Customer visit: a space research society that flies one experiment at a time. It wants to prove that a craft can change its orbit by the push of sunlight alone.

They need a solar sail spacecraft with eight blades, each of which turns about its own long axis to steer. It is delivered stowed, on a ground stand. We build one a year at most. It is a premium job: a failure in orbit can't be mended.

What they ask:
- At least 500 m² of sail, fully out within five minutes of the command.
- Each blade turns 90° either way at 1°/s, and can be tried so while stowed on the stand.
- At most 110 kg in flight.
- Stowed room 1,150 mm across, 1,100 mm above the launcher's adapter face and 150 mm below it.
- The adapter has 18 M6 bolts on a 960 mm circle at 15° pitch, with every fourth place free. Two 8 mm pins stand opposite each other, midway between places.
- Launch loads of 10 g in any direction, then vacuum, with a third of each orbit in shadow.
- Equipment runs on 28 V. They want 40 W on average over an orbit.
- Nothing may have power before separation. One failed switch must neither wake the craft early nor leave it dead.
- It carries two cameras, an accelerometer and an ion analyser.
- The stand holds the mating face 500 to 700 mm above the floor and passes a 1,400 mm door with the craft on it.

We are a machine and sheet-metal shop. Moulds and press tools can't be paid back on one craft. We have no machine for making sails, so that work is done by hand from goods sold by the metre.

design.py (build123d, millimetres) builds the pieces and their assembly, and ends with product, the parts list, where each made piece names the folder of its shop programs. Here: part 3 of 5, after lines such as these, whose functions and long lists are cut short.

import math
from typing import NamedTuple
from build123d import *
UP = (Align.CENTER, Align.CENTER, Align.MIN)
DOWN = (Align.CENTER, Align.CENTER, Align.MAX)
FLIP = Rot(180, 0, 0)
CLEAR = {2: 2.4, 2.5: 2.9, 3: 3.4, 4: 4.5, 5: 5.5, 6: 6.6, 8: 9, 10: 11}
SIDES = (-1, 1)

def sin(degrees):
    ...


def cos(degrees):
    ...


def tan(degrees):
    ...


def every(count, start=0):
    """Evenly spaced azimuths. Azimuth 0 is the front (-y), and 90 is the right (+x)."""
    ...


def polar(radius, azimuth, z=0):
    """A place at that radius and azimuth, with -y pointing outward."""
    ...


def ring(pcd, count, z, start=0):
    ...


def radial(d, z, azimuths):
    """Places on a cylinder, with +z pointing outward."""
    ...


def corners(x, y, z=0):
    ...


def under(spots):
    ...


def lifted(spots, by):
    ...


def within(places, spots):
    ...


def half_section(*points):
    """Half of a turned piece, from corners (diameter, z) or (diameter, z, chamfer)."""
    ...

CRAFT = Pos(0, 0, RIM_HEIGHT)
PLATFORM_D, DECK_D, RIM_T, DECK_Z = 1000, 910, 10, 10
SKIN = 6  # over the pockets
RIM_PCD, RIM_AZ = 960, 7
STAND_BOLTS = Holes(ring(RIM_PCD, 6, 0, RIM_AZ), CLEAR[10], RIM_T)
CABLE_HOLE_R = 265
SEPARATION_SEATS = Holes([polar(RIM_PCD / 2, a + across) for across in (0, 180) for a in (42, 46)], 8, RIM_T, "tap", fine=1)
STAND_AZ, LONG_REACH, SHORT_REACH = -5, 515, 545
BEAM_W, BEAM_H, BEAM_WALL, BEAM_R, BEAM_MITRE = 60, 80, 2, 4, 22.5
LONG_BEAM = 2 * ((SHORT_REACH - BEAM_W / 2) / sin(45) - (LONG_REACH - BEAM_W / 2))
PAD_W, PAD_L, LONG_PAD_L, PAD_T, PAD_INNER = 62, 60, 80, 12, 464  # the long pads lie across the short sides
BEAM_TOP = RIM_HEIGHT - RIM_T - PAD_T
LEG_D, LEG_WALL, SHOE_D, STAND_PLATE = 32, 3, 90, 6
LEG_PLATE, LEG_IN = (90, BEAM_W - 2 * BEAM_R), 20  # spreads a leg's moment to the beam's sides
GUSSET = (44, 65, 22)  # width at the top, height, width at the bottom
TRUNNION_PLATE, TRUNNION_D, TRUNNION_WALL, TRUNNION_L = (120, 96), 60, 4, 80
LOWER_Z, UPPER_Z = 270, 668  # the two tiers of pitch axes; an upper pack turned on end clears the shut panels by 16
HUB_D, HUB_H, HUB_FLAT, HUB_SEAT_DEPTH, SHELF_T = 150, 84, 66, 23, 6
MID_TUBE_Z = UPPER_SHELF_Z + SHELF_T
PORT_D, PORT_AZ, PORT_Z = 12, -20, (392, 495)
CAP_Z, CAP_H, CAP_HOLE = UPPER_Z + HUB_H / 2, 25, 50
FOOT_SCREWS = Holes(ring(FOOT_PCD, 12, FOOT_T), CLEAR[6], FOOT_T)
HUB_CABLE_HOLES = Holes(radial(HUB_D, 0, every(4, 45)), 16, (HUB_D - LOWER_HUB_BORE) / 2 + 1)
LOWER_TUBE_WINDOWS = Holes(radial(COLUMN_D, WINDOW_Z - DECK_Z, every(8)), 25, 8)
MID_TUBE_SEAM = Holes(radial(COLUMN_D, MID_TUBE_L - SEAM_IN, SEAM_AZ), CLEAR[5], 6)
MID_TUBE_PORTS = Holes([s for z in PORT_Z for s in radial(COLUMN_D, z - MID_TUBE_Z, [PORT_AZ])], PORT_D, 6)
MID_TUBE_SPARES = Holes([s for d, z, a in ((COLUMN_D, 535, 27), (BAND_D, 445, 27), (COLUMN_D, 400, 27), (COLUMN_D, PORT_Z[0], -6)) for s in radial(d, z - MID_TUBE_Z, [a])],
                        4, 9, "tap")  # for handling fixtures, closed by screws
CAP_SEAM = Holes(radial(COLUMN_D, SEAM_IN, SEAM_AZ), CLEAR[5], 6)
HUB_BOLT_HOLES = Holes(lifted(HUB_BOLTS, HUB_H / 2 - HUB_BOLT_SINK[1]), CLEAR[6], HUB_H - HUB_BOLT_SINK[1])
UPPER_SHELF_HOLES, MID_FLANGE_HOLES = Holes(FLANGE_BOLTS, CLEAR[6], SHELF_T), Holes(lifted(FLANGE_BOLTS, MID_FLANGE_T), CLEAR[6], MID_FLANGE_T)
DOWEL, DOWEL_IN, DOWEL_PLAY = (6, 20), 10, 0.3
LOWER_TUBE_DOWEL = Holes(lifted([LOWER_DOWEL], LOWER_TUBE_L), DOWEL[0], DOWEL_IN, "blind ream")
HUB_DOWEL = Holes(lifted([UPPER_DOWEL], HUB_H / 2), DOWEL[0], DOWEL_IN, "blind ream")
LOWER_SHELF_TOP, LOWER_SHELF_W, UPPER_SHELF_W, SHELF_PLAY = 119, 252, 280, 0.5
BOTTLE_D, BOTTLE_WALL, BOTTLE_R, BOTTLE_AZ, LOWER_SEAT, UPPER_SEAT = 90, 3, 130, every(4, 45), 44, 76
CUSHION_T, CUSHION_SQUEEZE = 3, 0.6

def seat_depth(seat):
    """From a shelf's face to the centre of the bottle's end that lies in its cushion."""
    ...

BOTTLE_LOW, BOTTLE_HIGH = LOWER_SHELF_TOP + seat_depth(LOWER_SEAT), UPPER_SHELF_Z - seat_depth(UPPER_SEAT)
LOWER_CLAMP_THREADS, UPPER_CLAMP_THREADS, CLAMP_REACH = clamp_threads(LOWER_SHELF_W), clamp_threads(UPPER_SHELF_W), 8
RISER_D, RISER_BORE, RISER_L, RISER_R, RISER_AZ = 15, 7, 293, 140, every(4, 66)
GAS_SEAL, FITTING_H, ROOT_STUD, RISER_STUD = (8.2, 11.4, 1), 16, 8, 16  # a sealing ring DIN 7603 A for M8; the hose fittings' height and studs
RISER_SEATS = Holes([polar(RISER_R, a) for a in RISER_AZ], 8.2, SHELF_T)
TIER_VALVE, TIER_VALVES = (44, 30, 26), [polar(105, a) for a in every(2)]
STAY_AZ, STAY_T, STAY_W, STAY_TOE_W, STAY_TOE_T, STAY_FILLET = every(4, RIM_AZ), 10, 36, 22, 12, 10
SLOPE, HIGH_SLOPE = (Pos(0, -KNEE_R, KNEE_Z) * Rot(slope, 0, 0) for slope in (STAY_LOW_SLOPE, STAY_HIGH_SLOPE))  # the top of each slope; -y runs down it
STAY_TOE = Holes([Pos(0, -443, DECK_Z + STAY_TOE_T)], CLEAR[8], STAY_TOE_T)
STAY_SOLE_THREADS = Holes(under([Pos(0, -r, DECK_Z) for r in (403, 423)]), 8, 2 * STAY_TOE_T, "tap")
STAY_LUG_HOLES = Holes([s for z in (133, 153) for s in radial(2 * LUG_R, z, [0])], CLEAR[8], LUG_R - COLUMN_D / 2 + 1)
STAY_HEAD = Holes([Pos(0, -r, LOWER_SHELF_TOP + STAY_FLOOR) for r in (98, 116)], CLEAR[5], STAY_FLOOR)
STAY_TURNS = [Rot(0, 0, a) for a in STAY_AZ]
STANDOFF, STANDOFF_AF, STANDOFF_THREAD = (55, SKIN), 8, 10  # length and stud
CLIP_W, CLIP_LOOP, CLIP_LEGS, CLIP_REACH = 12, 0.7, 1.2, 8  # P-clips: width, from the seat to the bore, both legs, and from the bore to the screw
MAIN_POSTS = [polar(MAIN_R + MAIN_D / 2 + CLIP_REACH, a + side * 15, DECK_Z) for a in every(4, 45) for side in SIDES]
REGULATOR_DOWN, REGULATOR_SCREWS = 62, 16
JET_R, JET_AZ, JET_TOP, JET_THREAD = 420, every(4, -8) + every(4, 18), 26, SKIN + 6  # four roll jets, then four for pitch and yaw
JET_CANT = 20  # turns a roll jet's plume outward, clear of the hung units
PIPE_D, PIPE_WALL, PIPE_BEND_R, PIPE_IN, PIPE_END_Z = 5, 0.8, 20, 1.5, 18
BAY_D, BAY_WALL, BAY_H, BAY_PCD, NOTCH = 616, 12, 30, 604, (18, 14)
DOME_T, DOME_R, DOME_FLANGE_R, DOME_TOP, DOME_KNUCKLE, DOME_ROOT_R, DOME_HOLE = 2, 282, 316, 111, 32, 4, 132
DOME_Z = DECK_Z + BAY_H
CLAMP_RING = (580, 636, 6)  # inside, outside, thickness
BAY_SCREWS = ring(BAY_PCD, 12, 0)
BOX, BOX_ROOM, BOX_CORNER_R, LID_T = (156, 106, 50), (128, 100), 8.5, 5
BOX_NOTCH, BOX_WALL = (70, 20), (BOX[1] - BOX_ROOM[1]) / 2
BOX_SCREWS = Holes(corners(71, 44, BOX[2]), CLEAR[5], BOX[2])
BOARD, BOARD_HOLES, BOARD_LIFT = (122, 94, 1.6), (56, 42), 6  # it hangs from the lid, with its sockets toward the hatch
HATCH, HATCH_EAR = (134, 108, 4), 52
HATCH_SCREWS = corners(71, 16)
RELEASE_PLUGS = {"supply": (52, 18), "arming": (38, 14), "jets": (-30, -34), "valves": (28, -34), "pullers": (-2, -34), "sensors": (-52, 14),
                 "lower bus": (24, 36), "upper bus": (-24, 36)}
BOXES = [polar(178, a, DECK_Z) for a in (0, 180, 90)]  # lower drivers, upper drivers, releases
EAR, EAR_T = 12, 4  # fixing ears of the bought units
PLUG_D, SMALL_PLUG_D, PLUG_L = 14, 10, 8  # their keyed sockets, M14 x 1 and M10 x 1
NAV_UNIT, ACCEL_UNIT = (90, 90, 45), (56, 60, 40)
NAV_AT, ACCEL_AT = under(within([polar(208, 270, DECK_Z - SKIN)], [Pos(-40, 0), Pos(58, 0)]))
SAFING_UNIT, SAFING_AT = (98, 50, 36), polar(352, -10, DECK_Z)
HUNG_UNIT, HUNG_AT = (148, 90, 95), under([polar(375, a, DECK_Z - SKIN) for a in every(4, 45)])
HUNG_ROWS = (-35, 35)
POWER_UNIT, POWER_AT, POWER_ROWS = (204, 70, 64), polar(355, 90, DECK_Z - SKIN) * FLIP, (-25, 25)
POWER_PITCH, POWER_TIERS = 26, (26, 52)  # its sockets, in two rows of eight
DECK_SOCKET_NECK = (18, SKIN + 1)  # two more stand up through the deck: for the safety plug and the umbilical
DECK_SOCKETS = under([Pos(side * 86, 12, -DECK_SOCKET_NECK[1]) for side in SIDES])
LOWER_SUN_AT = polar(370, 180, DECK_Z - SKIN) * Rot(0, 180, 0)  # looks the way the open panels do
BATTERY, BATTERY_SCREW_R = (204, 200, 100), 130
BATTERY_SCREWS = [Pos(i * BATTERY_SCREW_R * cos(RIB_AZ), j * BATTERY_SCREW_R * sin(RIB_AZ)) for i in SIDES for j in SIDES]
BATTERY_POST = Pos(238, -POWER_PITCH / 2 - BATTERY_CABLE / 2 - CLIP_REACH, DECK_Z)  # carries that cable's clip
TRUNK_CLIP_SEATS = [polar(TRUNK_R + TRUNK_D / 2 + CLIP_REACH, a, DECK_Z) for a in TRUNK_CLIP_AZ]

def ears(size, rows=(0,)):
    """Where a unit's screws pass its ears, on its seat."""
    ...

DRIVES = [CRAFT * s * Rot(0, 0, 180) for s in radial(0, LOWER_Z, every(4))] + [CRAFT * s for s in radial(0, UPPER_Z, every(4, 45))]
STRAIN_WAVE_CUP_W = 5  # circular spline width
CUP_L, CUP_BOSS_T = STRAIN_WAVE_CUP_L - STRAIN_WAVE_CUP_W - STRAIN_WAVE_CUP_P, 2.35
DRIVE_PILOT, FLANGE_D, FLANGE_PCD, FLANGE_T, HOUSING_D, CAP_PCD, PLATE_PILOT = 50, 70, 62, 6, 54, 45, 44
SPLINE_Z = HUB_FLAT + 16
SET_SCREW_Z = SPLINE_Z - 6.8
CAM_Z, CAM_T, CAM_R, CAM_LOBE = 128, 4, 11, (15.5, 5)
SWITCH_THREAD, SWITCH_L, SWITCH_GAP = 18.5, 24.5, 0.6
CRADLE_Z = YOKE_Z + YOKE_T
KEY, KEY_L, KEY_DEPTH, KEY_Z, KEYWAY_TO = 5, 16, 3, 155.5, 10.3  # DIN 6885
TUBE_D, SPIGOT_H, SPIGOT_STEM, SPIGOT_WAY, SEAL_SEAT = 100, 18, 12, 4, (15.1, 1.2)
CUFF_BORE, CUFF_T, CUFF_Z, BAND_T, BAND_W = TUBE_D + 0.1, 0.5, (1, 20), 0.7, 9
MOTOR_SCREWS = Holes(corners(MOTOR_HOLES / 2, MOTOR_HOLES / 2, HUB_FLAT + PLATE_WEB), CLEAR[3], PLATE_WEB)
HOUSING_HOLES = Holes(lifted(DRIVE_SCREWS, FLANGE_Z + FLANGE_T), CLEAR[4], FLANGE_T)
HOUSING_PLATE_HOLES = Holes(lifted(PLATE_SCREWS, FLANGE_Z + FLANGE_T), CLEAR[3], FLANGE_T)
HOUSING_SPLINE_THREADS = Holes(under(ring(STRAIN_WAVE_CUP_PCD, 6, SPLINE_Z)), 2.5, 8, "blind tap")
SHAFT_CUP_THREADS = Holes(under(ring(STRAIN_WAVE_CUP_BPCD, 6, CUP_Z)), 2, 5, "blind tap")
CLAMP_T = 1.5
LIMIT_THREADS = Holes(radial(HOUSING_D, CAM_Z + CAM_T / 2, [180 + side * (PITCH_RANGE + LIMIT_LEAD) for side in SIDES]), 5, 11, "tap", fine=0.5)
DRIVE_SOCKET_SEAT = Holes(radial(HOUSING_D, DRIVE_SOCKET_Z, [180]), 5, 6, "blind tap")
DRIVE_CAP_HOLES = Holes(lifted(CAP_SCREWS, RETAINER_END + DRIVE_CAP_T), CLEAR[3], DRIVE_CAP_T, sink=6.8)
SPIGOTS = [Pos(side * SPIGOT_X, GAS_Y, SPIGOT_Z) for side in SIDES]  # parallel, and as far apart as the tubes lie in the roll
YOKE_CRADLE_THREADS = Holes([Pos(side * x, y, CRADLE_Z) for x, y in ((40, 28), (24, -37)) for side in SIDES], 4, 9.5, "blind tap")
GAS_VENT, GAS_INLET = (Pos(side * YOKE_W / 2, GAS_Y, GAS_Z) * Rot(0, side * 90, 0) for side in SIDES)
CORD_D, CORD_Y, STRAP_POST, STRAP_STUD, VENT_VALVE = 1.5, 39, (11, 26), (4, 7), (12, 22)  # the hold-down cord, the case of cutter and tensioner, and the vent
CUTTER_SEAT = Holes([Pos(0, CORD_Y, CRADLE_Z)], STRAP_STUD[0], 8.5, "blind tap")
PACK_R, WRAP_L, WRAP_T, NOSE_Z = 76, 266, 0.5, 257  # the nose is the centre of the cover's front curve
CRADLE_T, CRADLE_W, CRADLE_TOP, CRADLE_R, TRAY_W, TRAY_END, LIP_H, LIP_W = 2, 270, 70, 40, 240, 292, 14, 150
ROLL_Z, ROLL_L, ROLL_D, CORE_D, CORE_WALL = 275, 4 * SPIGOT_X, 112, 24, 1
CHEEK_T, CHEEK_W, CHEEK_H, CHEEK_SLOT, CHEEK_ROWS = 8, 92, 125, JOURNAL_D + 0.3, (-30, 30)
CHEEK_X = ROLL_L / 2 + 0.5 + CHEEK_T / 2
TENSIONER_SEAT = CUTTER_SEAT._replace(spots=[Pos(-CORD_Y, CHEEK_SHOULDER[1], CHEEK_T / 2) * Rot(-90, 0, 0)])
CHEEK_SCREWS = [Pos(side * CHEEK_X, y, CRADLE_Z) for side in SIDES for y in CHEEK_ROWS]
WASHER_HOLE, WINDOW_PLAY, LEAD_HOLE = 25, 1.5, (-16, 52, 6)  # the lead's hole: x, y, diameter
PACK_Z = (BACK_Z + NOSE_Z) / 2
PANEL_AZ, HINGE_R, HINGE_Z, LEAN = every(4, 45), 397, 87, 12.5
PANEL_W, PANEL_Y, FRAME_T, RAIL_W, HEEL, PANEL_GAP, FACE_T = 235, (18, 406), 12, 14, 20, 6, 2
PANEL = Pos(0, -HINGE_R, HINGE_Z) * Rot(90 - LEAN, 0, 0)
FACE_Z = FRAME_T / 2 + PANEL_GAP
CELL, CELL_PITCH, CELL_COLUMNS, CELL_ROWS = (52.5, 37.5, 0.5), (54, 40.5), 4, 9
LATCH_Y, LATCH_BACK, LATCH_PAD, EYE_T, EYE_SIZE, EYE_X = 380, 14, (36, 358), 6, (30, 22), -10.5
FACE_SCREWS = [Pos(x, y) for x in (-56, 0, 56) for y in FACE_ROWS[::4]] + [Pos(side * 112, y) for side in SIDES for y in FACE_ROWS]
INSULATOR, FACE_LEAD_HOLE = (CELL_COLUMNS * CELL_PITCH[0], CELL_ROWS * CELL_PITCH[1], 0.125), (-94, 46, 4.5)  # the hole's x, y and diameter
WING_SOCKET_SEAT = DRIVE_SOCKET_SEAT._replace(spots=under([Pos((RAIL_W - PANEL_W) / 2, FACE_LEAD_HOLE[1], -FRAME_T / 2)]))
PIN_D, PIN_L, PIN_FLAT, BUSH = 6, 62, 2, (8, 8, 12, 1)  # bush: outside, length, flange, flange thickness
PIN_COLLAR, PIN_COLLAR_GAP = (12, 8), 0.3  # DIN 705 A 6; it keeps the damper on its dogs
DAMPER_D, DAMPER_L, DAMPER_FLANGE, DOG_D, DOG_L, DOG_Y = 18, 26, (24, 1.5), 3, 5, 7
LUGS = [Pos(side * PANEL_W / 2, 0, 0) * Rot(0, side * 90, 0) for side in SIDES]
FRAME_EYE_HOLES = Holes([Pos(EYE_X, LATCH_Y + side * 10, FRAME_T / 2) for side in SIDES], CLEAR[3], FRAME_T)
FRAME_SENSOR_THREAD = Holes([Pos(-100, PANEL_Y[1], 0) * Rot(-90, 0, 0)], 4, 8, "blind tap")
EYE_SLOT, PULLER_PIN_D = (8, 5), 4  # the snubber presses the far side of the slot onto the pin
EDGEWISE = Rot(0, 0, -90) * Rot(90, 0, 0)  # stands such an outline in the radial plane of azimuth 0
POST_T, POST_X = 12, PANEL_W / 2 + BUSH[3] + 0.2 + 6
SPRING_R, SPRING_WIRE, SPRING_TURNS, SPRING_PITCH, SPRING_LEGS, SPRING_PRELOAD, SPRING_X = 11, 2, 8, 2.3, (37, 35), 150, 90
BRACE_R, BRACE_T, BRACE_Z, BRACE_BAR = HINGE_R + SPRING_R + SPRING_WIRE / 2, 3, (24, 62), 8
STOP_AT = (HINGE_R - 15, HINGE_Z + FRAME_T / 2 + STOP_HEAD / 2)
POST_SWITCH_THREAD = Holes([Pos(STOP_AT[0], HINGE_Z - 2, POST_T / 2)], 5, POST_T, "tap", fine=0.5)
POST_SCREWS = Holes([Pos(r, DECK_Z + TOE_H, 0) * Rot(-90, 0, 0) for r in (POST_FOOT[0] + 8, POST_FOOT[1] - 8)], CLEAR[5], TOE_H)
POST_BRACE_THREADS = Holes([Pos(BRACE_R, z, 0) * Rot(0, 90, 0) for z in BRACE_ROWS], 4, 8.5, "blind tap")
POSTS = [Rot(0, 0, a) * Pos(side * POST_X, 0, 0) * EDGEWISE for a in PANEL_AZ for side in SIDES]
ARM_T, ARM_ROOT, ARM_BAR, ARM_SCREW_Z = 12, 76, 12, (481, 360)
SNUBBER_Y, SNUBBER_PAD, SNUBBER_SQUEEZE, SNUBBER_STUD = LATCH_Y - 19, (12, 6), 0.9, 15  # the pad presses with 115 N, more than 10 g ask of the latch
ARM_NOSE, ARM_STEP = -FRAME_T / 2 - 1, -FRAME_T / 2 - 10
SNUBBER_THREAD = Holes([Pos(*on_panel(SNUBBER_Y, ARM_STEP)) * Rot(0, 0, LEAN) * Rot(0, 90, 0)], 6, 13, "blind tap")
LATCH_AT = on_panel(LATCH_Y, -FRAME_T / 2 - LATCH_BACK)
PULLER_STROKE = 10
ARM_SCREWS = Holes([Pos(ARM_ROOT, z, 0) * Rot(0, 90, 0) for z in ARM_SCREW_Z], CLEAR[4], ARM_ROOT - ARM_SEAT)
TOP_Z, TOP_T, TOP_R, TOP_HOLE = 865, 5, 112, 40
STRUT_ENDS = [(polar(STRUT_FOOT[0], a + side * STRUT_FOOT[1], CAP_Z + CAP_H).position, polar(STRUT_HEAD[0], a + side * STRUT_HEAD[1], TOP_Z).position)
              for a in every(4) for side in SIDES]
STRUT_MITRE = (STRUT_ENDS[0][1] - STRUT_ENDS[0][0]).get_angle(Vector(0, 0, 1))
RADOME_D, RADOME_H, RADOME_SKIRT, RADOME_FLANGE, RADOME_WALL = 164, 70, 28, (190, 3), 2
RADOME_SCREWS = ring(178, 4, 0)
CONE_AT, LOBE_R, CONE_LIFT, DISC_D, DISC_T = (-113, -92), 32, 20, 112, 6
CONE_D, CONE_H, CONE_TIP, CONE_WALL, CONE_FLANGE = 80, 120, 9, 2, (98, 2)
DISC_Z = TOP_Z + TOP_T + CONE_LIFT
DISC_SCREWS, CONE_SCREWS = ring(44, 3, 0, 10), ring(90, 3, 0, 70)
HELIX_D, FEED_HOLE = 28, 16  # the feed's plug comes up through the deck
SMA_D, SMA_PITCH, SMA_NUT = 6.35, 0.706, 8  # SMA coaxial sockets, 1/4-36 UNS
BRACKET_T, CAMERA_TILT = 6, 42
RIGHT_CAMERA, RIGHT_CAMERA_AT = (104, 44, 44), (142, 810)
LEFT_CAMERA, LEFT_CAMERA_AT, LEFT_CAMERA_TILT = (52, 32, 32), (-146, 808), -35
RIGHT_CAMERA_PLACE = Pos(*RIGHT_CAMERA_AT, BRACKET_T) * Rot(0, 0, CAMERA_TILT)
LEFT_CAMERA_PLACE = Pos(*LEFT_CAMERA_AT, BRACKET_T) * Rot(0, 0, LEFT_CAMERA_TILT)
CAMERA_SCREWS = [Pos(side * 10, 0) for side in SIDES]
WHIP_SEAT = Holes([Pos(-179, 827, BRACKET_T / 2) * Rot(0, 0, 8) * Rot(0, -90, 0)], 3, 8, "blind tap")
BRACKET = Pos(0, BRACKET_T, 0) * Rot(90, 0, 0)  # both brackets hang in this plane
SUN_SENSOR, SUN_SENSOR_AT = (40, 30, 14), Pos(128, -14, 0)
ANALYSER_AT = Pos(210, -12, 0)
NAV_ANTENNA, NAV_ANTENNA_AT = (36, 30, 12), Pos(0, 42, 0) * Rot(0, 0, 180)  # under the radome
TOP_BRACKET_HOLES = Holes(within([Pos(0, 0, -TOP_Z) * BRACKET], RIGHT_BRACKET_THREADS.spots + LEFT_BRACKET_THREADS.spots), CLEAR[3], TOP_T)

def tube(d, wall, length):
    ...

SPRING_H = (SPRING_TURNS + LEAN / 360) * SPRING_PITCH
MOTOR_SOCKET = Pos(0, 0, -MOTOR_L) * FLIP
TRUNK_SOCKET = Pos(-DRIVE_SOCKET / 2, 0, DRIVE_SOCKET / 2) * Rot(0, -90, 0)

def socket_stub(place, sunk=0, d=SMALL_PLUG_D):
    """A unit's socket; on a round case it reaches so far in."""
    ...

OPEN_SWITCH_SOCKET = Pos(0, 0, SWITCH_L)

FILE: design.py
def make_thin_nut(d, flats):
    with BuildPart() as part:
        with BuildSketch():
            RegularPolygon(flats / 2, 6, major_radius=False)
            Circle(d / 2, mode=Mode.SUBTRACT)
        extrude(amount=d / 2)
    return part.part


def make_strap_post():
    """Cutter and tensioner have the same case: the cord lies in its slot, across a hot blade or clamped on a sprung slide."""
    (d, length), (stud, stud_l) = STRAP_POST, STRAP_STUD
    with BuildPart() as part:
        revolve(half_section((0, -stud_l), (stud, -stud_l, 0.5), (stud, 0), (d, 0), (d, length, 1), (0, length)), Axis.Z)
        with Locations((0, 0, length)):
            Box(d, 2, 8, align=DOWN, mode=Mode.SUBTRACT)
    return part.part


def make_vent_valve():
    """Its way ends at the seat, behind which a cross hole blows off to both sides alike."""
    d, length = VENT_VALVE
    with BuildPart() as part:
        revolve(half_section((0, 2), (3, 2), (3, -ROOT_STUD), (8, -ROOT_STUD, 0.6), (8, 0), (d, 0), (d, length, 1), (0, length)), Axis.Z)
        with BuildSketch():
            RegularPolygon(6.5, 6, major_radius=False)
            Circle(1.5, mode=Mode.SUBTRACT)
        extrude(amount=4)
        with Locations(Pos(0, 0, 7) * Rot(90, 0, 0)):
            Hole(1.5)
    return part.part


def make_tube_band():
    """Its screw's head looks toward +y."""
    bore = CUFF_BORE + 2 * CUFF_T
    with BuildPart() as part:
        Cylinder(bore / 2 + BAND_T, BAND_W)
        with Locations(Pos(bore / 2 + 4, 0, 0)):
            Box(8, 16, BAND_W + 2)
            with Locations(Rot(-90, 0, 0)):
                Cylinder(3.5, 14, align=UP)
        Hole(bore / 2)
    return part.part


def make_snubber():
    """Drawn free; z = 0 is the back of its pad."""
    d, high = SNUBBER_PAD
    with BuildPart() as part:
        revolve(half_section((0, -SNUBBER_STUD), (6, -SNUBBER_STUD, 0.6), (6, 0), (d, 0), (d, high, 0.5), (0, high)), Axis.Z)
    return part.part


def make_separation_switch():
    """Its plunger stands out under the rim, where the launcher's adapter presses it flush."""
    with BuildPart() as part:
        revolve(half_section((0, -RIM_T - 4), (4, -RIM_T - 4, 1), (4, 1 - RIM_T), (8, 1 - RIM_T, 0.5), (8, 0), (12, 0), (12, 18, 2), (0, 18)), Axis.Z)
        with BuildSketch():
            RegularPolygon(6.5, 6, major_radius=False)
        extrude(amount=4)
    return part.part


DAMPER_ROTOR = (12, 2, DAMPER_L - 2)  # diameter, from, to


def make_damper_body():
    """Two dogs hold it to the panel's frame; it is also the spring's arbor."""
    (d, start, end), (flange, t), way = DAMPER_ROTOR, DAMPER_FLANGE, PIN_D + 0.4
    with BuildPart() as part:
        revolve(half_section((way, 0), (DAMPER_D, 0), (DAMPER_D, DAMPER_L - t), (flange, DAMPER_L - t), (flange, DAMPER_L, 0.5), (way, DAMPER_L),
                             (way, end + 0.1), (d + 0.1, end + 0.1), (d + 0.1, start - 0.1), (way, start - 0.1)), Axis.Z)
        with Locations([(0, side * DOG_Y) for side in SIDES]):
            Cylinder(DOG_D / 2, DOG_L, align=DOWN)
    return part.part


def make_damper_rotor():
    d, start, end = DAMPER_ROTOR
    with BuildPart() as part:
        with BuildSketch(Plane.XY.offset(start)):
            Circle(d / 2)
            with BuildSketch(mode=Mode.SUBTRACT):
                Circle(PIN_D / 2 - 0.01)
                split(bisect_by=Plane.YZ.offset(PIN_FLAT), keep=Keep.BOTTOM)
        extrude(amount=end - start)
    return part.part


def make_pin_collar():
    d, width = PIN_COLLAR
    with BuildPart() as part:
        Cylinder(d / 2, width, align=UP)
        Hole(PIN_D / 2)
        with Locations(Pos(0, 0, width / 2) * Rot(0, 90, 0)):
            Cylinder(2, d, align=UP, mode=Mode.SUBTRACT)
    return part.part


def make_key():
    with BuildPart() as part:
        with BuildSketch():
            SlotOverall(KEY_L, KEY)
        extrude(amount=KEY)
    return part.part


def make_o_ring(bore, cord):
    with BuildPart() as part:
        Torus((bore + cord) / 2, cord / 2)
    return part.part


def make_gas_seal():
    bore, d, t = GAS_SEAL
    return tube(d, (d - bore) / 2, t)


def make_hose_fitting(stud, way):
    with BuildPart() as part:
        revolve(half_section((3, 2 - stud), (way, 1 - stud), (way, -stud), (8, -stud, 0.6), (8, 0), (5, 0), (5, 10), (6.5, 10), (5, FITTING_H), (3, FITTING_H)), Axis.Z)
        with BuildSketch():
            RegularPolygon(6, 6, major_radius=False)
            Circle(1.5, mode=Mode.SUBTRACT)
        extrude(amount=4)
    return part.part


def make_service_valve():
    """A pipe union on top, and a capped, self-closing port at the side."""
    with BuildPart() as part:
        revolve(half_section((0, -SKIN), (6, -SKIN, 0.6), (6, 0), (8, 0), (8, FITTING_H, 0.5), (0, FITTING_H)), Axis.Z)
        with BuildSketch():
            RegularPolygon(6, 6, major_radius=False)
        extrude(amount=10)
        with Locations(Pos(0, 0, 5) * Rot(90, 0, 0)):
            Cylinder(3.5, 13, align=UP)
    return part.part


def make_relief_vent():
    """A pipe union on top, open through a cross hole to both sides alike."""
    with BuildPart() as part:
        revolve(half_section((0, -SKIN), (6, -SKIN, 0.6), (6, 0), (8, 0), (8, FITTING_H, 0.5), (3, FITTING_H), (3, 4), (0, 4)), Axis.Z)
        with BuildSketch():
            RegularPolygon(6, 6, major_radius=False)
            Circle(4, mode=Mode.SUBTRACT)
        extrude(amount=10)
        with Locations(Pos(0, 0, 6.5) * Rot(0, 90, 0)):
            Hole(1.25)
    return part.part


def make_earth_stud():
    with BuildPart() as part:
        revolve(half_section((0, -10), (5, -10, 0.5), (5, 20, 0.5), (0, 20)), Axis.Z)
        with BuildSketch():
            RegularPolygon(4, 6, major_radius=False)
        extrude(amount=4)
    return part.part


def make_cushion(seat):
    """Lines a bottle's seat in a shelf; drawn free, so the bottle presses into its cone."""
    slope = math.degrees(math.atan2(seat / 2, seat_depth(seat)))
    inner, outer = ((seat + 2 * r, CUSHION_T / cos(slope) + r * tan(slope)) for r in (-3, 3))
    with BuildPart() as part:
        revolve(half_section((inner[0], -SHELF_T), (seat, -SHELF_T, 0.5), (seat, 0), (outer[0], 0), outer, inner), Axis.Z)
    return part.part


def make_pipe_clamp():
    """A split block with a cushion, shut round a pipe that runs along y."""
    with BuildPart() as part:
        Box(10, 8, CLAMP_REACH + 5, align=UP)
        chamfer(part.edges().filter_by(Axis.Y).group_by(Axis.Z)[-1], 2)
        Cylinder(1.5, 6, align=DOWN)
        with Locations(Pos(0, 0, CLAMP_REACH) * Rot(90, 0, 0)):
            Hole(2.05)
    return part.part


def make_p_clip(d):
    """Drawn shut. Its legs lie on z = 0 with their hole at the origin, and the line that it holds runs along x."""
    axis = (d / 2 + CLIP_REACH, d / 2 + CLIP_LOOP)
    with BuildPart() as part:
        with BuildSketch(Plane.YZ):
            with Locations((-CLIP_W / 2, 0)):
                Rectangle(CLIP_W / 2 + axis[0], CLIP_LEGS, align=Align.MIN)
            with Locations(axis):
                Circle(d / 2 + CLIP_LEGS / 2)
                Circle(d / 2, mode=Mode.SUBTRACT)
        extrude(amount=CLIP_W / 2, both=True)
        fillet(part.edges().filter_by(Axis.Z).group_by(Axis.Y)[0], 0.4 * CLIP_W)
        Hole(5.3 / 2, 2 * CLIP_LEGS)
    return part.part


def make_standoff():
    length, stud = STANDOFF
    with BuildPart() as part:
        with BuildSketch():
            RegularPolygon(STANDOFF_AF / 2, 6, major_radius=False)
        extrude(amount=length)
        Cylinder(2.5, stud, align=DOWN)
        with Locations((0, 0, length)):
            Hole(2.5, STANDOFF_THREAD)
    return part.part


BOTTLE_NECK = (22, 20)  # with its latch valve
BOTTLE_SOCKET = Pos(BOTTLE_NECK[0] / 2, 0, BOTTLE_HIGH - BOTTLE_LOW + BOTTLE_D / 2 + 12) * Rot(0, 90, 0)


def make_gas_bottle():
    radius, length = BOTTLE_D / 2, BOTTLE_HIGH - BOTTLE_LOW
    with BuildPart() as part:
        with BuildSketch(Plane.XZ):
            with Locations((0, length / 2)):
                SlotCenterToCenter(length, BOTTLE_D, rotation=90)
            with Locations((0, length)):
                Rectangle(BOTTLE_NECK[0], radius + BOTTLE_NECK[1], align=(Align.CENTER, Align.MIN))
            with Locations((0, length / 2)):
                SlotCenterToCenter(length, BOTTLE_D - 2 * BOTTLE_WALL, rotation=90, mode=Mode.SUBTRACT)
            with Locations((0, length)):
                Rectangle(4, BOTTLE_D, align=(Align.CENTER, Align.MIN), mode=Mode.SUBTRACT)
            split(bisect_by=Plane.YZ)
        revolve(axis=Axis.Z)
        add(socket_stub(BOTTLE_SOCKET, 2))
    return part.part


def make_gas_jet(nozzle):
    """Its stem passes the platform from below, and ends in a pipe union; z = 0 is its shoulder."""
    top, seat = JET_TOP - DECK_Z + SKIN, PIPE_END_Z - DECK_Z + SKIN
    with BuildPart() as part:
        revolve(half_section((0, -48), (18, -48, 2), (18, 0), (10, 0), (10, JET_THREAD), (8.5, JET_THREAD), (8.5, top, 0.5), (PIPE_D, top, 0.5), (PIPE_D, seat), (3, seat), (3, -40), (0, -40)), Axis.Z)
        with Locations(Pos(0, 0, -38) * nozzle):
            Cone(2, 6, 20, align=UP)
            Cone(0.5, 5, 20, align=UP, mode=Mode.SUBTRACT)
    return part.part


REGULATOR_AXIS, REGULATOR_ENDS, REGULATOR_PORT = 16, (-48, 58), (10, 6)  # both ports M10 x 1, and how far a fitting screws on
BRANCH_BLOCK, UNION_END = 14, 14  # of the pipe crosses, the tee and the elbow, whose z points away from the regulator
REGULATOR_SOCKET = Pos(-29, 9, REGULATOR_AXIS) * Rot(-90, 0, 0)  # of its pressure sensor
CROSS_WAYS, TEE_WAYS, ELBOW_WAY = [Rot(0, 0, 0), Rot(-90, 0, 0), Rot(0, 90, 0)], [Rot(-90, 0, 0), Rot(90, 0, 0)], Rot(0, -90, 0)


def make_pipe_branch(ways):
    """A drilled block with a union on each way; z = 0 is its middle."""
    d, depth = REGULATOR_PORT
    with BuildPart() as part:
        Box(BRANCH_BLOCK, BRANCH_BLOCK, BRANCH_BLOCK)
        Cylinder(BRANCH_BLOCK / 2 - 0.5, depth + 4, align=DOWN)
        with Locations(ways):
            Cylinder(4.5, UNION_END, align=UP)
            Cylinder(1.5, UNION_END, align=UP, mode=Mode.SUBTRACT)
        Cylinder(2, 4, align=DOWN, mode=Mode.SUBTRACT)
        with Locations((0, 0, -4)):
            Cylinder(d / 2, depth, align=DOWN, mode=Mode.SUBTRACT)
    return part.part


def make_regulator():
    """Filter, two reducing stages and a relief valve in a row."""
    left, right = REGULATOR_ENDS
    with BuildPart() as part:
        Box(STAY_W - 8, 2 * REGULATOR_SCREWS + 10, EAR_T, align=UP)
        Box(STAY_W - 8, 22, 2 * REGULATOR_AXIS - 4, align=UP)
        port = REGULATOR_PORT[0]
        row = half_section((0, left), (port, left), (port, left + 10), (17, left + 10, 1), (17, -20, 1), (11, -20), (11, 22), (20, 22, 1), (20, right - 14, 1), (port, right - 14), (port, right), (0, right))
        revolve(Pos(0, 0, REGULATOR_AXIS) * Rot(0, 90, 0) * row, Axis((0, 0, REGULATOR_AXIS), (1, 0, 0)))
        Cylinder(7, 2 * REGULATOR_AXIS + 4, align=UP)
        add(socket_stub(REGULATOR_SOCKET, 5))
        with Locations([(0, side * REGULATOR_SCREWS) for side in SIDES]):
            Hole(CLEAR[4] / 2, 2 * EAR_T)
    return part.part


def boxed_unit(size, screws, screw_d, sockets, coaxial=()):
    """A closed case with fixing ears, keyed sockets and SMA sockets."""
    with BuildPart() as part:
        Box(*size, align=UP)
        chamfer(part.edges().group_by(Axis.Z)[-1], 1.5)
        Box(2 * max(s.position.X for s in screws) + EAR, size[1], EAR_T, align=UP)
        with Locations(screws):
            Hole(CLEAR[screw_d] / 2, 2 * EAR_T)
        for places, d in ((sockets, min(PLUG_D, size[2] - 4)), (coaxial, SMA_D)):
            if places:
                with Locations(places):
                    Cylinder(d / 2, PLUG_L, align=UP)
    return part.part


def make_grommet(hole, wall):
    with BuildPart() as part:
        revolve(half_section((hole - 2 * wall, -SKIN), (hole, -SKIN, wall / 2), (hole, 0), (1.3 * hole, 0), (1.3 * hole, 1), (hole - 2 * wall, 1, wall / 2)), Axis.Z)
    return part.part


def make_notch_grommet(notch, thickness):
    """It lines a cable way in a wall of that thickness, with a lip on each side."""
    (width, height), gap, wall = notch, thickness + 0.6, 0.8
    with BuildPart() as part:
        Box(width, gap, height, align=UP)
        with Locations([(0, side * (gap + wall) / 2) for side in SIDES]):
            Box(width + 4, wall, height + 2, align=UP)
        Box(width - 2 * wall, 2 * gap, height - wall, align=UP, mode=Mode.SUBTRACT)
    return part.part


def rear_socket(size, x=0):
    return Pos(x, size[1] / 2, size[2] / 2) * Rot(-90, 0, 0)


SAFING_SOCKETS = [Pos(-SAFING_UNIT[0] / 2, side * 14, 24) * Rot(0, -90, 0) for side in SIDES]  # ground cable, arming loop
VALVE_SOCKET = Pos(0, 0, TIER_VALVE[2])
HUNG_SOCKET, LINK_SOCKET, RADIO_SOCKET = (Pos(x, -HUNG_UNIT[1] / 2, HUNG_UNIT[2] / 2) * Rot(90, 0, 0) for x in (0, -40, 40))  # supply and bus, computer to UHF radio, antenna or ground test
NAV_SOCKET, PATCH_SOCKET, WHIP_SOCKET = rear_socket(NAV_UNIT, -28), rear_socket(NAV_ANTENNA), Pos(5.5, 0, 6) * Rot(0, 90, 0)
HELIX_SOCKET = Pos(0, 0, -DISC_T - SMA_D / 2) * FLIP
POWER_NAMES = ("survey camera", "sun sensor", "analyser", "deployment camera", "array", "far switches", "release board", "pressure sensors",
               "computer", "near switches", "UHF radio", "battery", "small units", "lower sun sensor", "gyro unit", "S-band radio")
POWER_SOCKETS = dict(zip(POWER_NAMES, [Pos((k - 3.5) * POWER_PITCH, -POWER_UNIT[1] / 2, z) * Rot(90, 0, 0) for z in POWER_TIERS for k in range(8)]))
BATTERY_SOCKETS = [Pos(BATTERY[0] / 2, POWER_PITCH / 2, BATTERY[2] / 2) * Rot(0, 90, 0), rear_socket(BATTERY)]  # toward the power unit, and for charging on the ground


def make_hung_unit(more=(), coaxial=()):
    return boxed_unit(HUNG_UNIT, ears(HUNG_UNIT, HUNG_ROWS), 5, [HUNG_SOCKET, *more], coaxial)


def make_power_unit():
    with BuildPart() as part:
        add(boxed_unit(POWER_UNIT, ears(POWER_UNIT, POWER_ROWS), 5, list(POWER_SOCKETS.values())))
        with Locations(DECK_SOCKETS):
            Cylinder(DECK_SOCKET_NECK[0] / 2, DECK_SOCKET_NECK[1], align=DOWN)
            Cylinder(PLUG_D / 2, PLUG_L, align=UP)
    return part.part


def make_battery():
    return boxed_unit(BATTERY, BATTERY_SCREWS, 6, BATTERY_SOCKETS)


def make_small_unit(size, sockets=None, coaxial=()):
    return boxed_unit(size, ears(size), 4, [rear_socket(size)] if sockets is None else sockets, coaxial)


def make_sun_sensor():
    with BuildPart() as part:
        add(make_small_unit(SUN_SENSOR))
        with Locations((0, 0, SUN_SENSOR[2])):
            Cylinder(10, 18, align=UP)
        fillet(part.edges().group_by(Axis.Z)[-1], 7)
    return part.part


def make_panel_sensor():
    with BuildPart() as part:
        revolve(half_section((0, -6), (4, -6, 0.4), (4, 0), (12, 0), (22, 5), (22, 20, 3), (10, 20), (10, 27, 2), (0, 27)), Axis.Z)
    return part.part


ANALYSER_SOCKET = Pos(12, 0, 15) * Rot(0, 90, 0)


def make_plasma_analyser():
    with BuildPart() as part:
        revolve(half_section((0, -TOP_T), (5, -TOP_T, 0.5), (5, 0), (28, 0), (28, 8, 1), (18, 8), (18, 36), (0, 36)), Axis.Z)
        add(socket_stub(ANALYSER_SOCKET, 6))
    return part.part


def make_sensor_cap():
    with BuildPart() as part:
        revolve(half_section((17.5, -14, 0.5), (22, -14), (22, 3, 3), (0, 3), (0, 0), (17.5, 0)), Axis.Z)
    return part.part


def camera_socket(size):
    return Pos(size[0] / 2 - PLUG_D, 0, size[2])


def make_camera(size):
    """Its lens looks out of the -y side, toward the blades."""
    with BuildPart() as part:
        Box(*size, align=UP)
        chamfer(part.edges().filter_by(Axis.X), 3)
        with Locations(Pos(size[0] / 2 - size[2] / 2, -size[1] / 2, size[2] / 2) * Rot(90, 0, 0)):
            Cylinder(size[2] / 3, 12, align=UP)
            with Locations((0, 0, 12)):
                Hole(size[2] / 4, 3)
        add(socket_stub(camera_socket(size), d=PLUG_D))
        with Locations(CAMERA_SCREWS):
            Hole(2, 8)
    return part.part


def make_whip():
    with BuildPart() as part:
        revolve(half_section((0, -6), (3, -6, 0.3), (3, 0), (11, 0), (11, 12), (9, 14), (9, 40, 2), (0, 40)), Axis.Z)
        with Locations(WHIP_SOCKET * Pos(0, 0, -1)):
            Cylinder(SMA_D / 2, PLUG_L + 1, align=UP)
    return part.part


def make_helix_radiator():
    """A helix printed on a cone of dielectric; its SMA bulkhead socket passes the disc and takes a nut."""
    tip = HELIX_SOCKET.position.Z - PLUG_L
    with BuildPart() as part:
        revolve(half_section((0, tip), (SMA_D, tip, 0.4), (SMA_D, 0), (HELIX_D, 0), (HELIX_D, 10), (8, 58), (0, 58)), Axis.Z)
    return part.part


PULLER_SOCKET = Pos(0, 0, 38)


def make_puller_body():
    with BuildPart() as part:
        revolve(half_section((4.05, 0.5 - ARM_T), (10, 0.5 - ARM_T, 0.6), (10, 0), (20, 0), (20, 38, 1.5), (0, 38), (0, 24), (4.05, 24)), Axis.Z)
        add(socket_stub(PULLER_SOCKET))
    return part.part


def make_puller_pin():
    tip = -ARM_T - PULLER_STROKE + 0.5
    with BuildPart() as part:
        revolve(half_section((0, tip), (PULLER_PIN_D, tip, 0.6), (PULLER_PIN_D, 24 - PULLER_STROKE), (0, 24 - PULLER_STROKE)), Axis.Z)
    return part.part


def make_hinge_bush():
    d, length, flange, t = BUSH
    with BuildPart() as part:
        revolve(half_section((PIN_D + 0.03, t - length), (d, t - length, 0.4), (d, 0), (flange, 0), (flange, t), (PIN_D + 0.03, t, 0.3)), Axis.Z)
    return part.part


def make_bumper():
    with BuildPart() as part:
        Cone(4.2, 5, 3, align=DOWN)
    return part.part


def make_port_plug():
    with BuildPart() as part:
        revolve(half_section((0, -6), (PORT_D, -6, 0.6), (PORT_D, 0), (16, 0), (16, 2, 1), (0, 2)), Axis.Z)
    return part.part


def make_dowel(d, length):
    with BuildPart() as part:
        Cylinder(d / 2, length, align=UP)
        chamfer(part.edges().filter_by(GeomType.CIRCLE), d / 10)
    return part.part


HEADS = {"ISO4762": {2: (3.8, 2, 1.5), 2.5: (4.5, 2.5, 2), 3: (5.5, 3, 2.5), 4: (7, 4, 3), 5: (8.5, 5, 4), 6: (10, 6, 5), 8: (13, 8, 6)},  # diameter, height, key
         "ISO7380": {3: (5.7, 1.65, 2), 4: (7.6, 2.2, 2.5), 5: (9.5, 2.75, 3), 8: (14, 4.4, 5), 10: (17.5, 5.5, 6)},
         "ISO10642": {3: (6.7, 0, 2)}, "ISO4026": {2: (2, 0, 0.9), 4: (4, 0, 2)}}


def make_screw(standard, d, length):
    head, high, key = HEADS[standard][d]
    top = {"ISO4762": [(d, 0), (head, 0), (head, high, d / 10)], "ISO7380": [(d, 0), (head, 0), (head, high / 5), (0.8 * head, 0.7 * high), (head / 2, high)],
           "ISO10642": [(d, (d - head) / 2), (head, 0)], "ISO4026": [(d, 0)]}[standard]
    with BuildPart() as part:
        revolve(half_section((0, -length), (d, -length, d / 8), *top, (0, high)), Axis.Z)
        with BuildSketch(Plane.XY.offset(high)):
            RegularPolygon(key / 2, 6, major_radius=False)
        extrude(amount=-0.45 * d, mode=Mode.SUBTRACT)
    return part.part


# ---------------------------------------------------------------- places
def at(places, piece):
    return [place * piece for place in places]


def on_craft(places):
    return within([CRAFT], places)


def on_drives(places, z=0):
    return within(DRIVES, within([Pos(0, 0, z)], places))


ORIGIN = [Location()]
LONG_BEAMS = [polar(LONG_REACH - BEAM_W / 2, a, BEAM_TOP - BEAM_H / 2) for a in every(4, STAND_AZ)]
SHORT_BEAMS = [polar(SHORT_REACH - BEAM_W / 2, a, BEAM_TOP - BEAM_H / 2) for a in every(4, STAND_AZ + 45)]
LEG_TOPS = within(LONG_BEAMS, [Pos(LEG_IN - LONG_BEAM / 2, 0, -BEAM_H / 2 - STAND_PLATE)])
LEG_PLATES = within(LEG_TOPS, [Pos(GUSSET[0] / 2, 0, 0)])
GUSSETS = within(LEG_TOPS, [Pos(LEG_D / 2, STAND_PLATE / 2, 0) * Rot(90, 0, 0)])
CORNER_PLATES = within(LONG_BEAMS, [Pos((LONG_BEAM + BEAM_W * tan(BEAM_MITRE)) / 2, -BEAM_W / 2, BEAM_H / 2) * Rot(0, 0, BEAM_MITRE) * Pos(0, 8, 0)])
PADS = ring(2 * PAD_INNER, 12, BEAM_TOP, RIM_AZ)
TRUNNIONS = within(SHORT_BEAMS[1::2], [Pos(0, -BEAM_W / 2, -TRUNNION_PLATE[1] / 4) * Rot(90, 0, 0)])

FOOT, MID_TUBE, COLUMN_CAP = (CRAFT * Pos(0, 0, z) for z in (DECK_Z, MID_TUBE_Z, CAP_Z))
HUBS = [CRAFT * Pos(0, 0, LOWER_Z), CRAFT * Pos(0, 0, UPPER_Z) * Rot(0, 0, 45)]
SEAM_SCREWS = within([MID_TUBE], MID_TUBE_SEAM.spots) + within([COLUMN_CAP], CAP_SEAM.spots)
SEAM_DOWELS = lifted([FOOT * LOWER_TUBE_DOWEL.spots[0], HUBS[0] * HUB_DOWEL.spots[0]], -DOWEL_IN)
LOWER_SHELF, UPPER_SHELF = CRAFT * Pos(0, 0, LOWER_SHELF_TOP), MID_TUBE
PORTS = within([MID_TUBE], MID_TUBE_PORTS.spots)
STAYS = on_craft(STAY_TURNS)
STANDOFFS = on_craft([*MAIN_POSTS, BATTERY_POST * Pos(0, 0, -SKIN) * Rot(0, 180, 0)])
POST_CLIPS = lifted(STANDOFFS, STANDOFF[0])
TRUNK_CLIPS = within(on_craft(TRUNK_CLIP_SEATS), [Pos(0, 0, -DECK_Z - RIM_T) * Rot(0, 180, 0)])
REGULATORS = within(STAYS[::2], [SLOPE * Pos(0, -REGULATOR_DOWN)])  # the sails' in front, the jets' behind
CROSSES = within(REGULATORS, [Pos(REGULATOR_ENDS[0] - 4, 0, REGULATOR_AXIS) * Rot(0, -90, 0)])
TEE, ELBOW = within(REGULATORS, [Pos(REGULATOR_ENDS[1] + 4, 0, REGULATOR_AXIS) * Rot(0, 90, 0)])
BOTTLES = on_craft([polar(BOTTLE_R, a, BOTTLE_LOW) for a in BOTTLE_AZ])
PIPE_CLAMPS = within([LOWER_SHELF], LOWER_CLAMP_THREADS.spots) + within([UPPER_SHELF], UPPER_CLAMP_THREADS.spots)
RISER_SEAT_PLACES = within([UPPER_SHELF], RISER_SEATS.spots)
RISERS = lifted(RISER_SEAT_PLACES, GAS_SEAL[2])
RISER_PORTS = lifted(RISERS, RISER_L) + under(lifted(RISER_SEAT_PLACES, -SHELF_T))
ROOT_PORTS, VENT_PORTS = on_drives([GAS_INLET]), on_drives([GAS_VENT])
RISER_FITTINGS, ROOT_FITTINGS, VENT_VALVES = (lifted(ports, GAS_SEAL[2]) for ports in (RISER_PORTS, ROOT_PORTS, VENT_PORTS))
WINDOWS, HUB_HOLES = within([FOOT], LOWER_TUBE_WINDOWS.spots), within(HUBS, HUB_CABLE_HOLES.spots)
VALVES = within([UPPER_SHELF], TIER_VALVES)
JETS = on_craft([polar(JET_R, a, DECK_Z - SKIN) for a in JET_AZ])
ROLL_JETS = [jet * Rot(0, 0, (-JET_CANT, 180 + JET_CANT)[k % 2]) for k, jet in enumerate(JETS[:4])]  # opposite ones make a couple, one pair each way round
JET_PIPES = on_craft([Rot(0, 0, a) for a in JET_AZ])
BOX_NOTCHES = within(on_craft(BOXES), [Pos(0, side * (BOX[1] - BOX_WALL) / 2) for side in SIDES])
HATCHES, LIDS = lifted(on_craft(BOXES), -SKIN), lifted(on_craft(BOXES), BOX[2])
BOARDS = within(LIDS, [Pos(0, 0, -BOARD_LIFT) * Rot(0, 180, 0)])
HUNG = on_craft(HUNG_AT)
BATTERY_AT = CRAFT * Pos(0, 0, -RIM_T) * FLIP
NAV, ACCEL, SAFING, POWER, LOWER_SUN = on_craft([NAV_AT, ACCEL_AT, SAFING_AT, POWER_AT, LOWER_SUN_AT])
SEPARATION_SWITCHES = on_craft(SEPARATION_SEATS.spots)
BATTERY_PLUG, CHARGING_PLUG = within([BATTERY_AT], BATTERY_SOCKETS)
SAFETY_PLUG, UMBILICAL_PLUG = within([POWER], DECK_SOCKETS)
TEST_PLUG = HUNG[0] * RADIO_SOCKET
UNDER_PLUGS = [BATTERY_PLUG, CHARGING_PLUG, TEST_PLUG, *within(HUNG, [HUNG_SOCKET]), *within(HUNG[::3], [LINK_SOCKET]), NAV * rear_socket(NAV_UNIT), ACCEL * rear_socket(ACCEL_UNIT),
               *within([POWER], POWER_SOCKETS.values())]
BOTTLE_PLUGS, REGULATOR_PLUGS = within(BOTTLES, [BOTTLE_SOCKET]), within(REGULATORS, [REGULATOR_SOCKET])
SAFING_PLUGS, VALVE_PLUGS = within([SAFING], SAFING_SOCKETS), within(VALVES, [VALVE_SOCKET])

REDUCERS = on_drives([Rot(0, 0, 90) * Rot(0, 180, 0)], SPLINE_Z)
SET_SCREWS = on_drives(radial(12, SET_SCREW_Z, [0]) + radial(13, SET_SCREW_Z, [90]))
LIMIT_NUTS = on_drives(LIMIT_THREADS.spots)
LIMIT_SWITCHES = lifted(LIMIT_NUTS, CAM_LOBE[0] + SWITCH_GAP - HOUSING_D / 2)
DRIVE_SOCKETS = on_drives(DRIVE_SOCKET_SEAT.spots)
MOTOR_PLUG_PLACES, TRUNK_PLUGS = on_drives([MOTOR_SOCKET], HUB_FLAT), within(DRIVE_SOCKETS, [TRUNK_SOCKET])

CUTTERS = on_drives(CUTTER_SEAT.spots)
CRADLE_GROMMETS = on_drives([Pos(*LEAD_HOLE[:2])], CRADLE_Z + CRADLE_T)
BANDS = on_drives([spigot * Pos(0, 0, SPIGOT_H / 2) * Rot(0, 90 - side * 90, 0) * Rot(0, 0, 45) for side, spigot in zip(SIDES, SPIGOTS)])
CHEEKS = on_drives([Plane((side * CHEEK_X - CHEEK_T / 2, 0, CRADLE_Z + CRADLE_T), x_dir=(0, 1, 0), z_dir=(1, 0, 0)).location for side in SIDES])
TENSIONERS = within(CHEEKS, TENSIONER_SEAT.spots)
BATTENS = on_drives([Pos(0, PACK_R, PACK_Z)])
ROLL_SIDES = on_drives([Rot(0, side * 90, 0) for side in SIDES], ROLL_Z)
PACK_ENDS = on_drives([Plane((side * WRAP_L / 2, 0, PACK_Z), x_dir=(0, 0, 1), z_dir=(side, 0, 0)).location for side in SIDES])

QUARTERS = on_craft([Rot(0, 0, a) for a in PANEL_AZ])
PANELS = within(QUARTERS, [PANEL])
HINGES = within(QUARTERS, [Pos(side * SPRING_X, 0, 0) * EDGEWISE * Pos(HINGE_R, HINGE_Z) for side in SIDES])
SPRINGS = lifted(HINGES, -SPRING_H / 2)
HINGE_PINS = within(QUARTERS, [Plane((side * (POST_X + POST_T / 2), -HINGE_R, HINGE_Z), x_dir=(0, -1, 0), z_dir=(-side, 0, 0)).location for side in SIDES])  # +z points inward
DAMPERS = lifted(under(within(PANELS, LUGS)), RAIL_W)
DAMPER_ROTORS = lifted(HINGE_PINS, POST_X + POST_T / 2 - PANEL_W / 2 + RAIL_W)
PIN_COLLARS = lifted(DAMPER_ROTORS, DAMPER_L + PIN_COLLAR_GAP)
STOP_SCREWS = within(QUARTERS, [Pos(side * (POST_X - POST_T / 2), -STOP_AT[0], STOP_AT[1]) * Rot(0, -side * 90, 0) for side in SIDES])
OPEN_NUTS = within(on_craft(POSTS)[::2], POST_SWITCH_THREAD.spots)
OPEN_SWITCHES = lifted(OPEN_NUTS, PANEL_W / 2 + SWITCH_GAP - POST_X - POST_T / 2)
BRACES = within(QUARTERS, [Pos(0, -BRACE_R, 0) * Rot(90, 0, 0)])
CELL_STRINGS = [Pos(side * CELL_COLUMNS * CELL_PITCH[0] / 4, sum(PANEL_Y) / 2, FACE_Z + FACE_T + INSULATOR[2]) for side in SIDES]
EYES = within(PANELS, [Plane((EYE_X + EYE_T / 2, LATCH_Y, -FRAME_T / 2), x_dir=(0, 1, 0), z_dir=(-1, 0, 0)).location])
PANEL_SENSOR = PANELS[3] * FRAME_SENSOR_THREAD.spots[0]
WING_SOCKETS = within(PANELS, WING_SOCKET_SEAT.spots)
ARMS = within(QUARTERS, [EDGEWISE])
ARM_SCREW_PLACES = within(ARMS, ARM_SCREWS.spots)
PULLERS = within(ARMS, [Pos(*LATCH_AT, -ARM_T / 2) * FLIP])
SNUBBER_NUTS = within(ARMS, SNUBBER_THREAD.spots)
SNUBBERS = lifted(SNUBBER_NUTS, -FRAME_T / 2 - ARM_STEP + SNUBBER_SQUEEZE - SNUBBER_PAD[1])
WING_PLUGS, PULLER_PLUGS, OPEN_PLUGS = within(WING_SOCKETS, [TRUNK_SOCKET]), within(PULLERS, [PULLER_SOCKET]), within(OPEN_SWITCHES, [OPEN_SWITCH_SOCKET])

STRUTS = on_craft([Plane((a + b) / 2, x_dir=(b - a).normalized() * cos(STRUT_MITRE) - Vector(0, 0, 1), z_dir=b - a).location for a, b in STRUT_ENDS])
TOP = CRAFT * Pos(0, 0, TOP_Z + TOP_T)
DISC = CRAFT * Pos(*CONE_AT, DISC_Z)
CAMERAS = within([CRAFT * BRACKET], [RIGHT_CAMERA_PLACE, LEFT_CAMERA_PLACE])
WHIP = CRAFT * BRACKET * WHIP_SEAT.spots[0]
SUN, ANALYSER, PATCH = within([TOP], [SUN_SENSOR_AT, ANALYSER_AT, NAV_ANTENNA_AT])
HELIX = DISC * Pos(0, 0, DISC_T)
SUN_PLUGS = within([SUN, LOWER_SUN], [rear_socket(SUN_SENSOR)])
COAX_PLUGS = [HUNG[3] * RADIO_SOCKET, HUNG[1] * RADIO_SOCKET, NAV * NAV_SOCKET, WHIP * WHIP_SOCKET, HELIX * HELIX_SOCKET, PATCH * PATCH_SOCKET]  # three radios, then their antennas
CAMERA_PLUGS, ANALYSER_PLUG = [place * camera_socket(size) for place, size in zip(CAMERAS, (RIGHT_CAMERA, LEFT_CAMERA))], ANALYSER * ANALYSER_SOCKET
PLUGS = {"Cable plug": [*UNDER_PLUGS, *SAFING_PLUGS, *VALVE_PLUGS, *CAMERA_PLUGS, UMBILICAL_PLUG],
         "Small plug": [*WING_PLUGS, *MOTOR_PLUG_PLACES, *TRUNK_PLUGS, *SUN_PLUGS, *PULLER_PLUGS, *OPEN_PLUGS, *BOTTLE_PLUGS, *REGULATOR_PLUGS, ANALYSER_PLUG],
         "Coax plug": COAX_PLUGS}
EARED = [(NAV, NAV_UNIT), (ACCEL, ACCEL_UNIT), (SAFING, SAFING_UNIT), (VALVES[0], TIER_VALVE), (VALVES[1], TIER_VALVE)]

# Every screw: its standard, diameter and length, and its places. All are set with thread locker against the launch's shaking
SCREWS = {
    "Stand bolt": ("ISO7380", 10, 20, on_craft(STAND_BOLTS.spots)),
    "Battery screw": ("ISO4762", 6, 16, lifted(within([BATTERY_AT], BATTERY_SCREWS), EAR_T)),
    "Hung unit screw": ("ISO4762", 5, 10, lifted(within(HUNG, ears(HUNG_UNIT, HUNG_ROWS)) + within([POWER], ears(POWER_UNIT, POWER_ROWS)), EAR_T)),
    "Foot screw": ("ISO4762", 6, 20, within([FOOT], FOOT_SCREWS.spots)),
    "Seam screw": ("ISO7380", 5, 12, SEAM_SCREWS),
    "Column screw": ("ISO7380", 4, 6, within([MID_TUBE], MID_TUBE_SPARES.spots)),
    "Hatch screw": ("ISO4762", 4, 8, under(lifted(within(HATCHES, HATCH_SCREWS), -HATCH[2]))),
    "Board screw": ("ISO4762", 3, 12, lifted(within(BOARDS, corners(*BOARD_HOLES)), BOARD[2])),
    "Box screw": ("ISO4762", 5, 60, lifted(within(on_craft(BOXES), BOX_SCREWS.spots), LID_T)),
    "Ear screw": ("ISO4762", 4, 10, [place * spot * Pos(0, 0, EAR_T) for place, size in EARED for spot in ears(size)]),
    "Sensor screw": ("ISO4762", 4, 8, lifted(within([SUN], ears(SUN_SENSOR)) + within([PATCH], ears(NAV_ANTENNA)) + within([LOWER_SUN], ears(SUN_SENSOR)), EAR_T)),
    "Bay screw": ("ISO4762", 5, 50, on_craft(lifted(BAY_SCREWS, DOME_Z + DOME_T + CLAMP_RING[2]))),
    "Hub screw": ("ISO4762", 6, 90, within(HUBS[:1], HUB_BOLT_HOLES.spots)),
    "Flange screw": ("ISO4762", 6, 30, within([MID_TUBE], MID_FLANGE_HOLES.spots)),
    "Stay toe screw": ("ISO7380", 8, 30, within(STAYS, STAY_TOE.spots)),
    "Stay sole screw": ("ISO4762", 8, 16, lifted(within(STAYS, STAY_SOLE_THREADS.spots), SKIN)),
    "Stay lug screw": ("ISO4762", 8, 25, within(STAYS, STAY_LUG_HOLES.spots)),
    "Stay head screw": ("ISO4762", 5, 10, within(STAYS, STAY_HEAD.spots)),
    "Clip screw": ("ISO7380", 5, 10, lifted(POST_CLIPS + TRUNK_CLIPS, CLIP_LEGS)),
    "Regulator screw": ("ISO4762", 4, 8, within(REGULATORS, [Pos(0, side * REGULATOR_SCREWS, EAR_T) for side in SIDES])),
    "Motor screw": ("ISO4762", 3, 8, on_drives(MOTOR_SCREWS.spots)),
    "Set screw": ("ISO4026", 2, 4, SET_SCREWS),
    "Spline screw": ("ISO4762", 2.5, 12, on_drives(HOUSING_SPLINE_THREADS.spots, -STRAIN_WAVE_CUP_W)),
    "Cup screw": ("ISO4762", 2, 8, on_drives(SHAFT_CUP_THREADS.spots, -CUP_BOSS_T - CLAMP_T)),
    "Plate screw": ("ISO4762", 3, 12, on_drives(HOUSING_PLATE_HOLES.spots)),
    "Cap screw": ("ISO10642", 3, 30, on_drives(DRIVE_CAP_HOLES.spots, -0.05)),
    "Drive screw": ("ISO4762", 4, 25, on_drives(HOUSING_HOLES.spots)),
    "End screw": ("ISO4762", 6, 16, on_drives(ORIGIN, CRADLE_Z + 3)),
    "Cradle screw": ("ISO7380", 4, 10, on_drives(YOKE_CRADLE_THREADS.spots, CRADLE_T)),
    "Cheek screw": ("ISO7380", 4, 10, under(on_drives(CHEEK_SCREWS))),
    "Panel stop screw": ("ISO4762", 6, 12, STOP_SCREWS),
    "Pin screw": ("ISO4026", 4, 12, lifted(within(HINGE_PINS, [Pos(PIN_FLAT, 0, POST_T / 2) * Rot(0, 90, 0)]), 12)),
    "Pin collar screw": ("ISO4026", 4, 4, within(PIN_COLLARS, radial(PIN_COLLAR[0], PIN_COLLAR[1] / 2, [90]))),
    "Post screw": ("ISO4762", 5, 14, within(on_craft(POSTS), POST_SCREWS.spots)),
    "Brace screw": ("ISO7380", 4, 10, lifted(within(on_craft(POSTS), POST_BRACE_THREADS.spots), BRACE_T)),
    "Face screw": ("ISO7380", 3, 16, within(PANELS, lifted(FACE_SCREWS, FACE_Z + FACE_T))),
    "Eye screw": ("ISO4762", 3, 20, within(PANELS, FRAME_EYE_HOLES.spots)),
    "Arm screw": ("ISO4762", 4, 16, ARM_SCREW_PLACES),
    "Radome screw": ("ISO7380", 3, 8, within([TOP], lifted(RADOME_SCREWS, RADOME_FLANGE[1]))),
    "Disc screw": ("ISO4762", 4, 30, within([DISC], lifted(DISC_SCREWS, DISC_T))),
    "Cone screw": ("ISO7380", 3, 6, within([DISC], lifted(CONE_SCREWS, DISC_T + CONE_FLANGE[1]))),
    "Bracket screw": ("ISO7380", 3, 12, within([TOP], TOP_BRACKET_HOLES.spots)),
    "Camera screw": ("ISO4762", 4, 12, under(lifted(within(CAMERAS, CAMERA_SCREWS), -BRACKET_T))),
}


def screws(name):
    *size, places = SCREWS[name]
    return at(places, make_screw(*size))


# ---------------------------------------------------------------- harness and hoses
# A route is a list of points; those that move are pairs of a body and a point.
def spots(place, *points):
    return [(place * Pos(*p)).position for p in points]


def path(*points):
    """Points on the craft, each as radius, azimuth and height."""
    return [(CRAFT * polar(*p)).position for p in points]


def around(radius, z, start, end):
    steps = math.ceil(abs(end - start) / 20)
    return path(*[(radius, start + (end - start) * k / max(steps, 1), z) for k in range(steps + 1)])


def carried(body, points):
    return [(body, p) for p in points]


def back(route):
    return route[::-1]


def strand(route, k, gap):
    """The k-th lead of a tied bundle."""
    return [p + Rot(0, 0, 120 * k + 30).x_axis.direction * gap + Vector(0, 0, (k % 3 - 1) * gap) for p in route]


def seat(k, count, radius):
    """The place of the k-th of so many leads that lie round a circle."""
    return radius * cos(360 * (k + 0.5) / count), radius * sin(360 * (k + 0.5) / count)


def from_plug(box, plug, side, slot, pin=0):
    """Down from a plug on a board, and out through its own slot (x, z) of the notch toward the column (side 1) or away from it."""
    x, y, (lane, z) = pin - plug[0], plug[1], slot
    mouth = BOX[2] - BOARD_LIFT - BOARD[2] - 8
    return spots(CRAFT * BOXES[box], (x, y, mouth), (x + (lane - x) / 4, y + side * 2, z + 9), (lane, side * 48, z), (lane, side * 60, z))


def from_release(plug, slot, pin=0):
    """The thin leads have three rows of eight slots in the outer notch."""
    row, column = divmod(slot, 8)
    return from_plug(2, RELEASE_PLUGS[plug], -1, (6 * column - 21, 4 + 5 * row), pin)


def round_bay(radius, z, start, end):
    """A lane round the inside of the bay, from 13 degrees past one azimuth to as much short of the other."""
    turn = math.copysign(13, end - start)
    return around(radius, z, start + turn, end - turn)


def down_hole(azimuth, place=None, lead=(0, 0)):
    """Through a hole of the deck: in its middle or in one of six places round that, each for a thick cable or for four thin ones."""
    u, v = (0, 0) if place is None else seat(place, 6, 10)
    return spots(CRAFT * polar(CABLE_HOLE_R, azimuth), *[(u + lead[0], v + lead[1], z) for z in (DECK_Z + 4, DECK_Z - SKIN - 4)])


def through_notch(azimuth, u=0, z=17):
    return spots(CRAFT * polar(BAY_D / 2, azimuth), (u, BAY_WALL + 6, z), (u, -4, z))
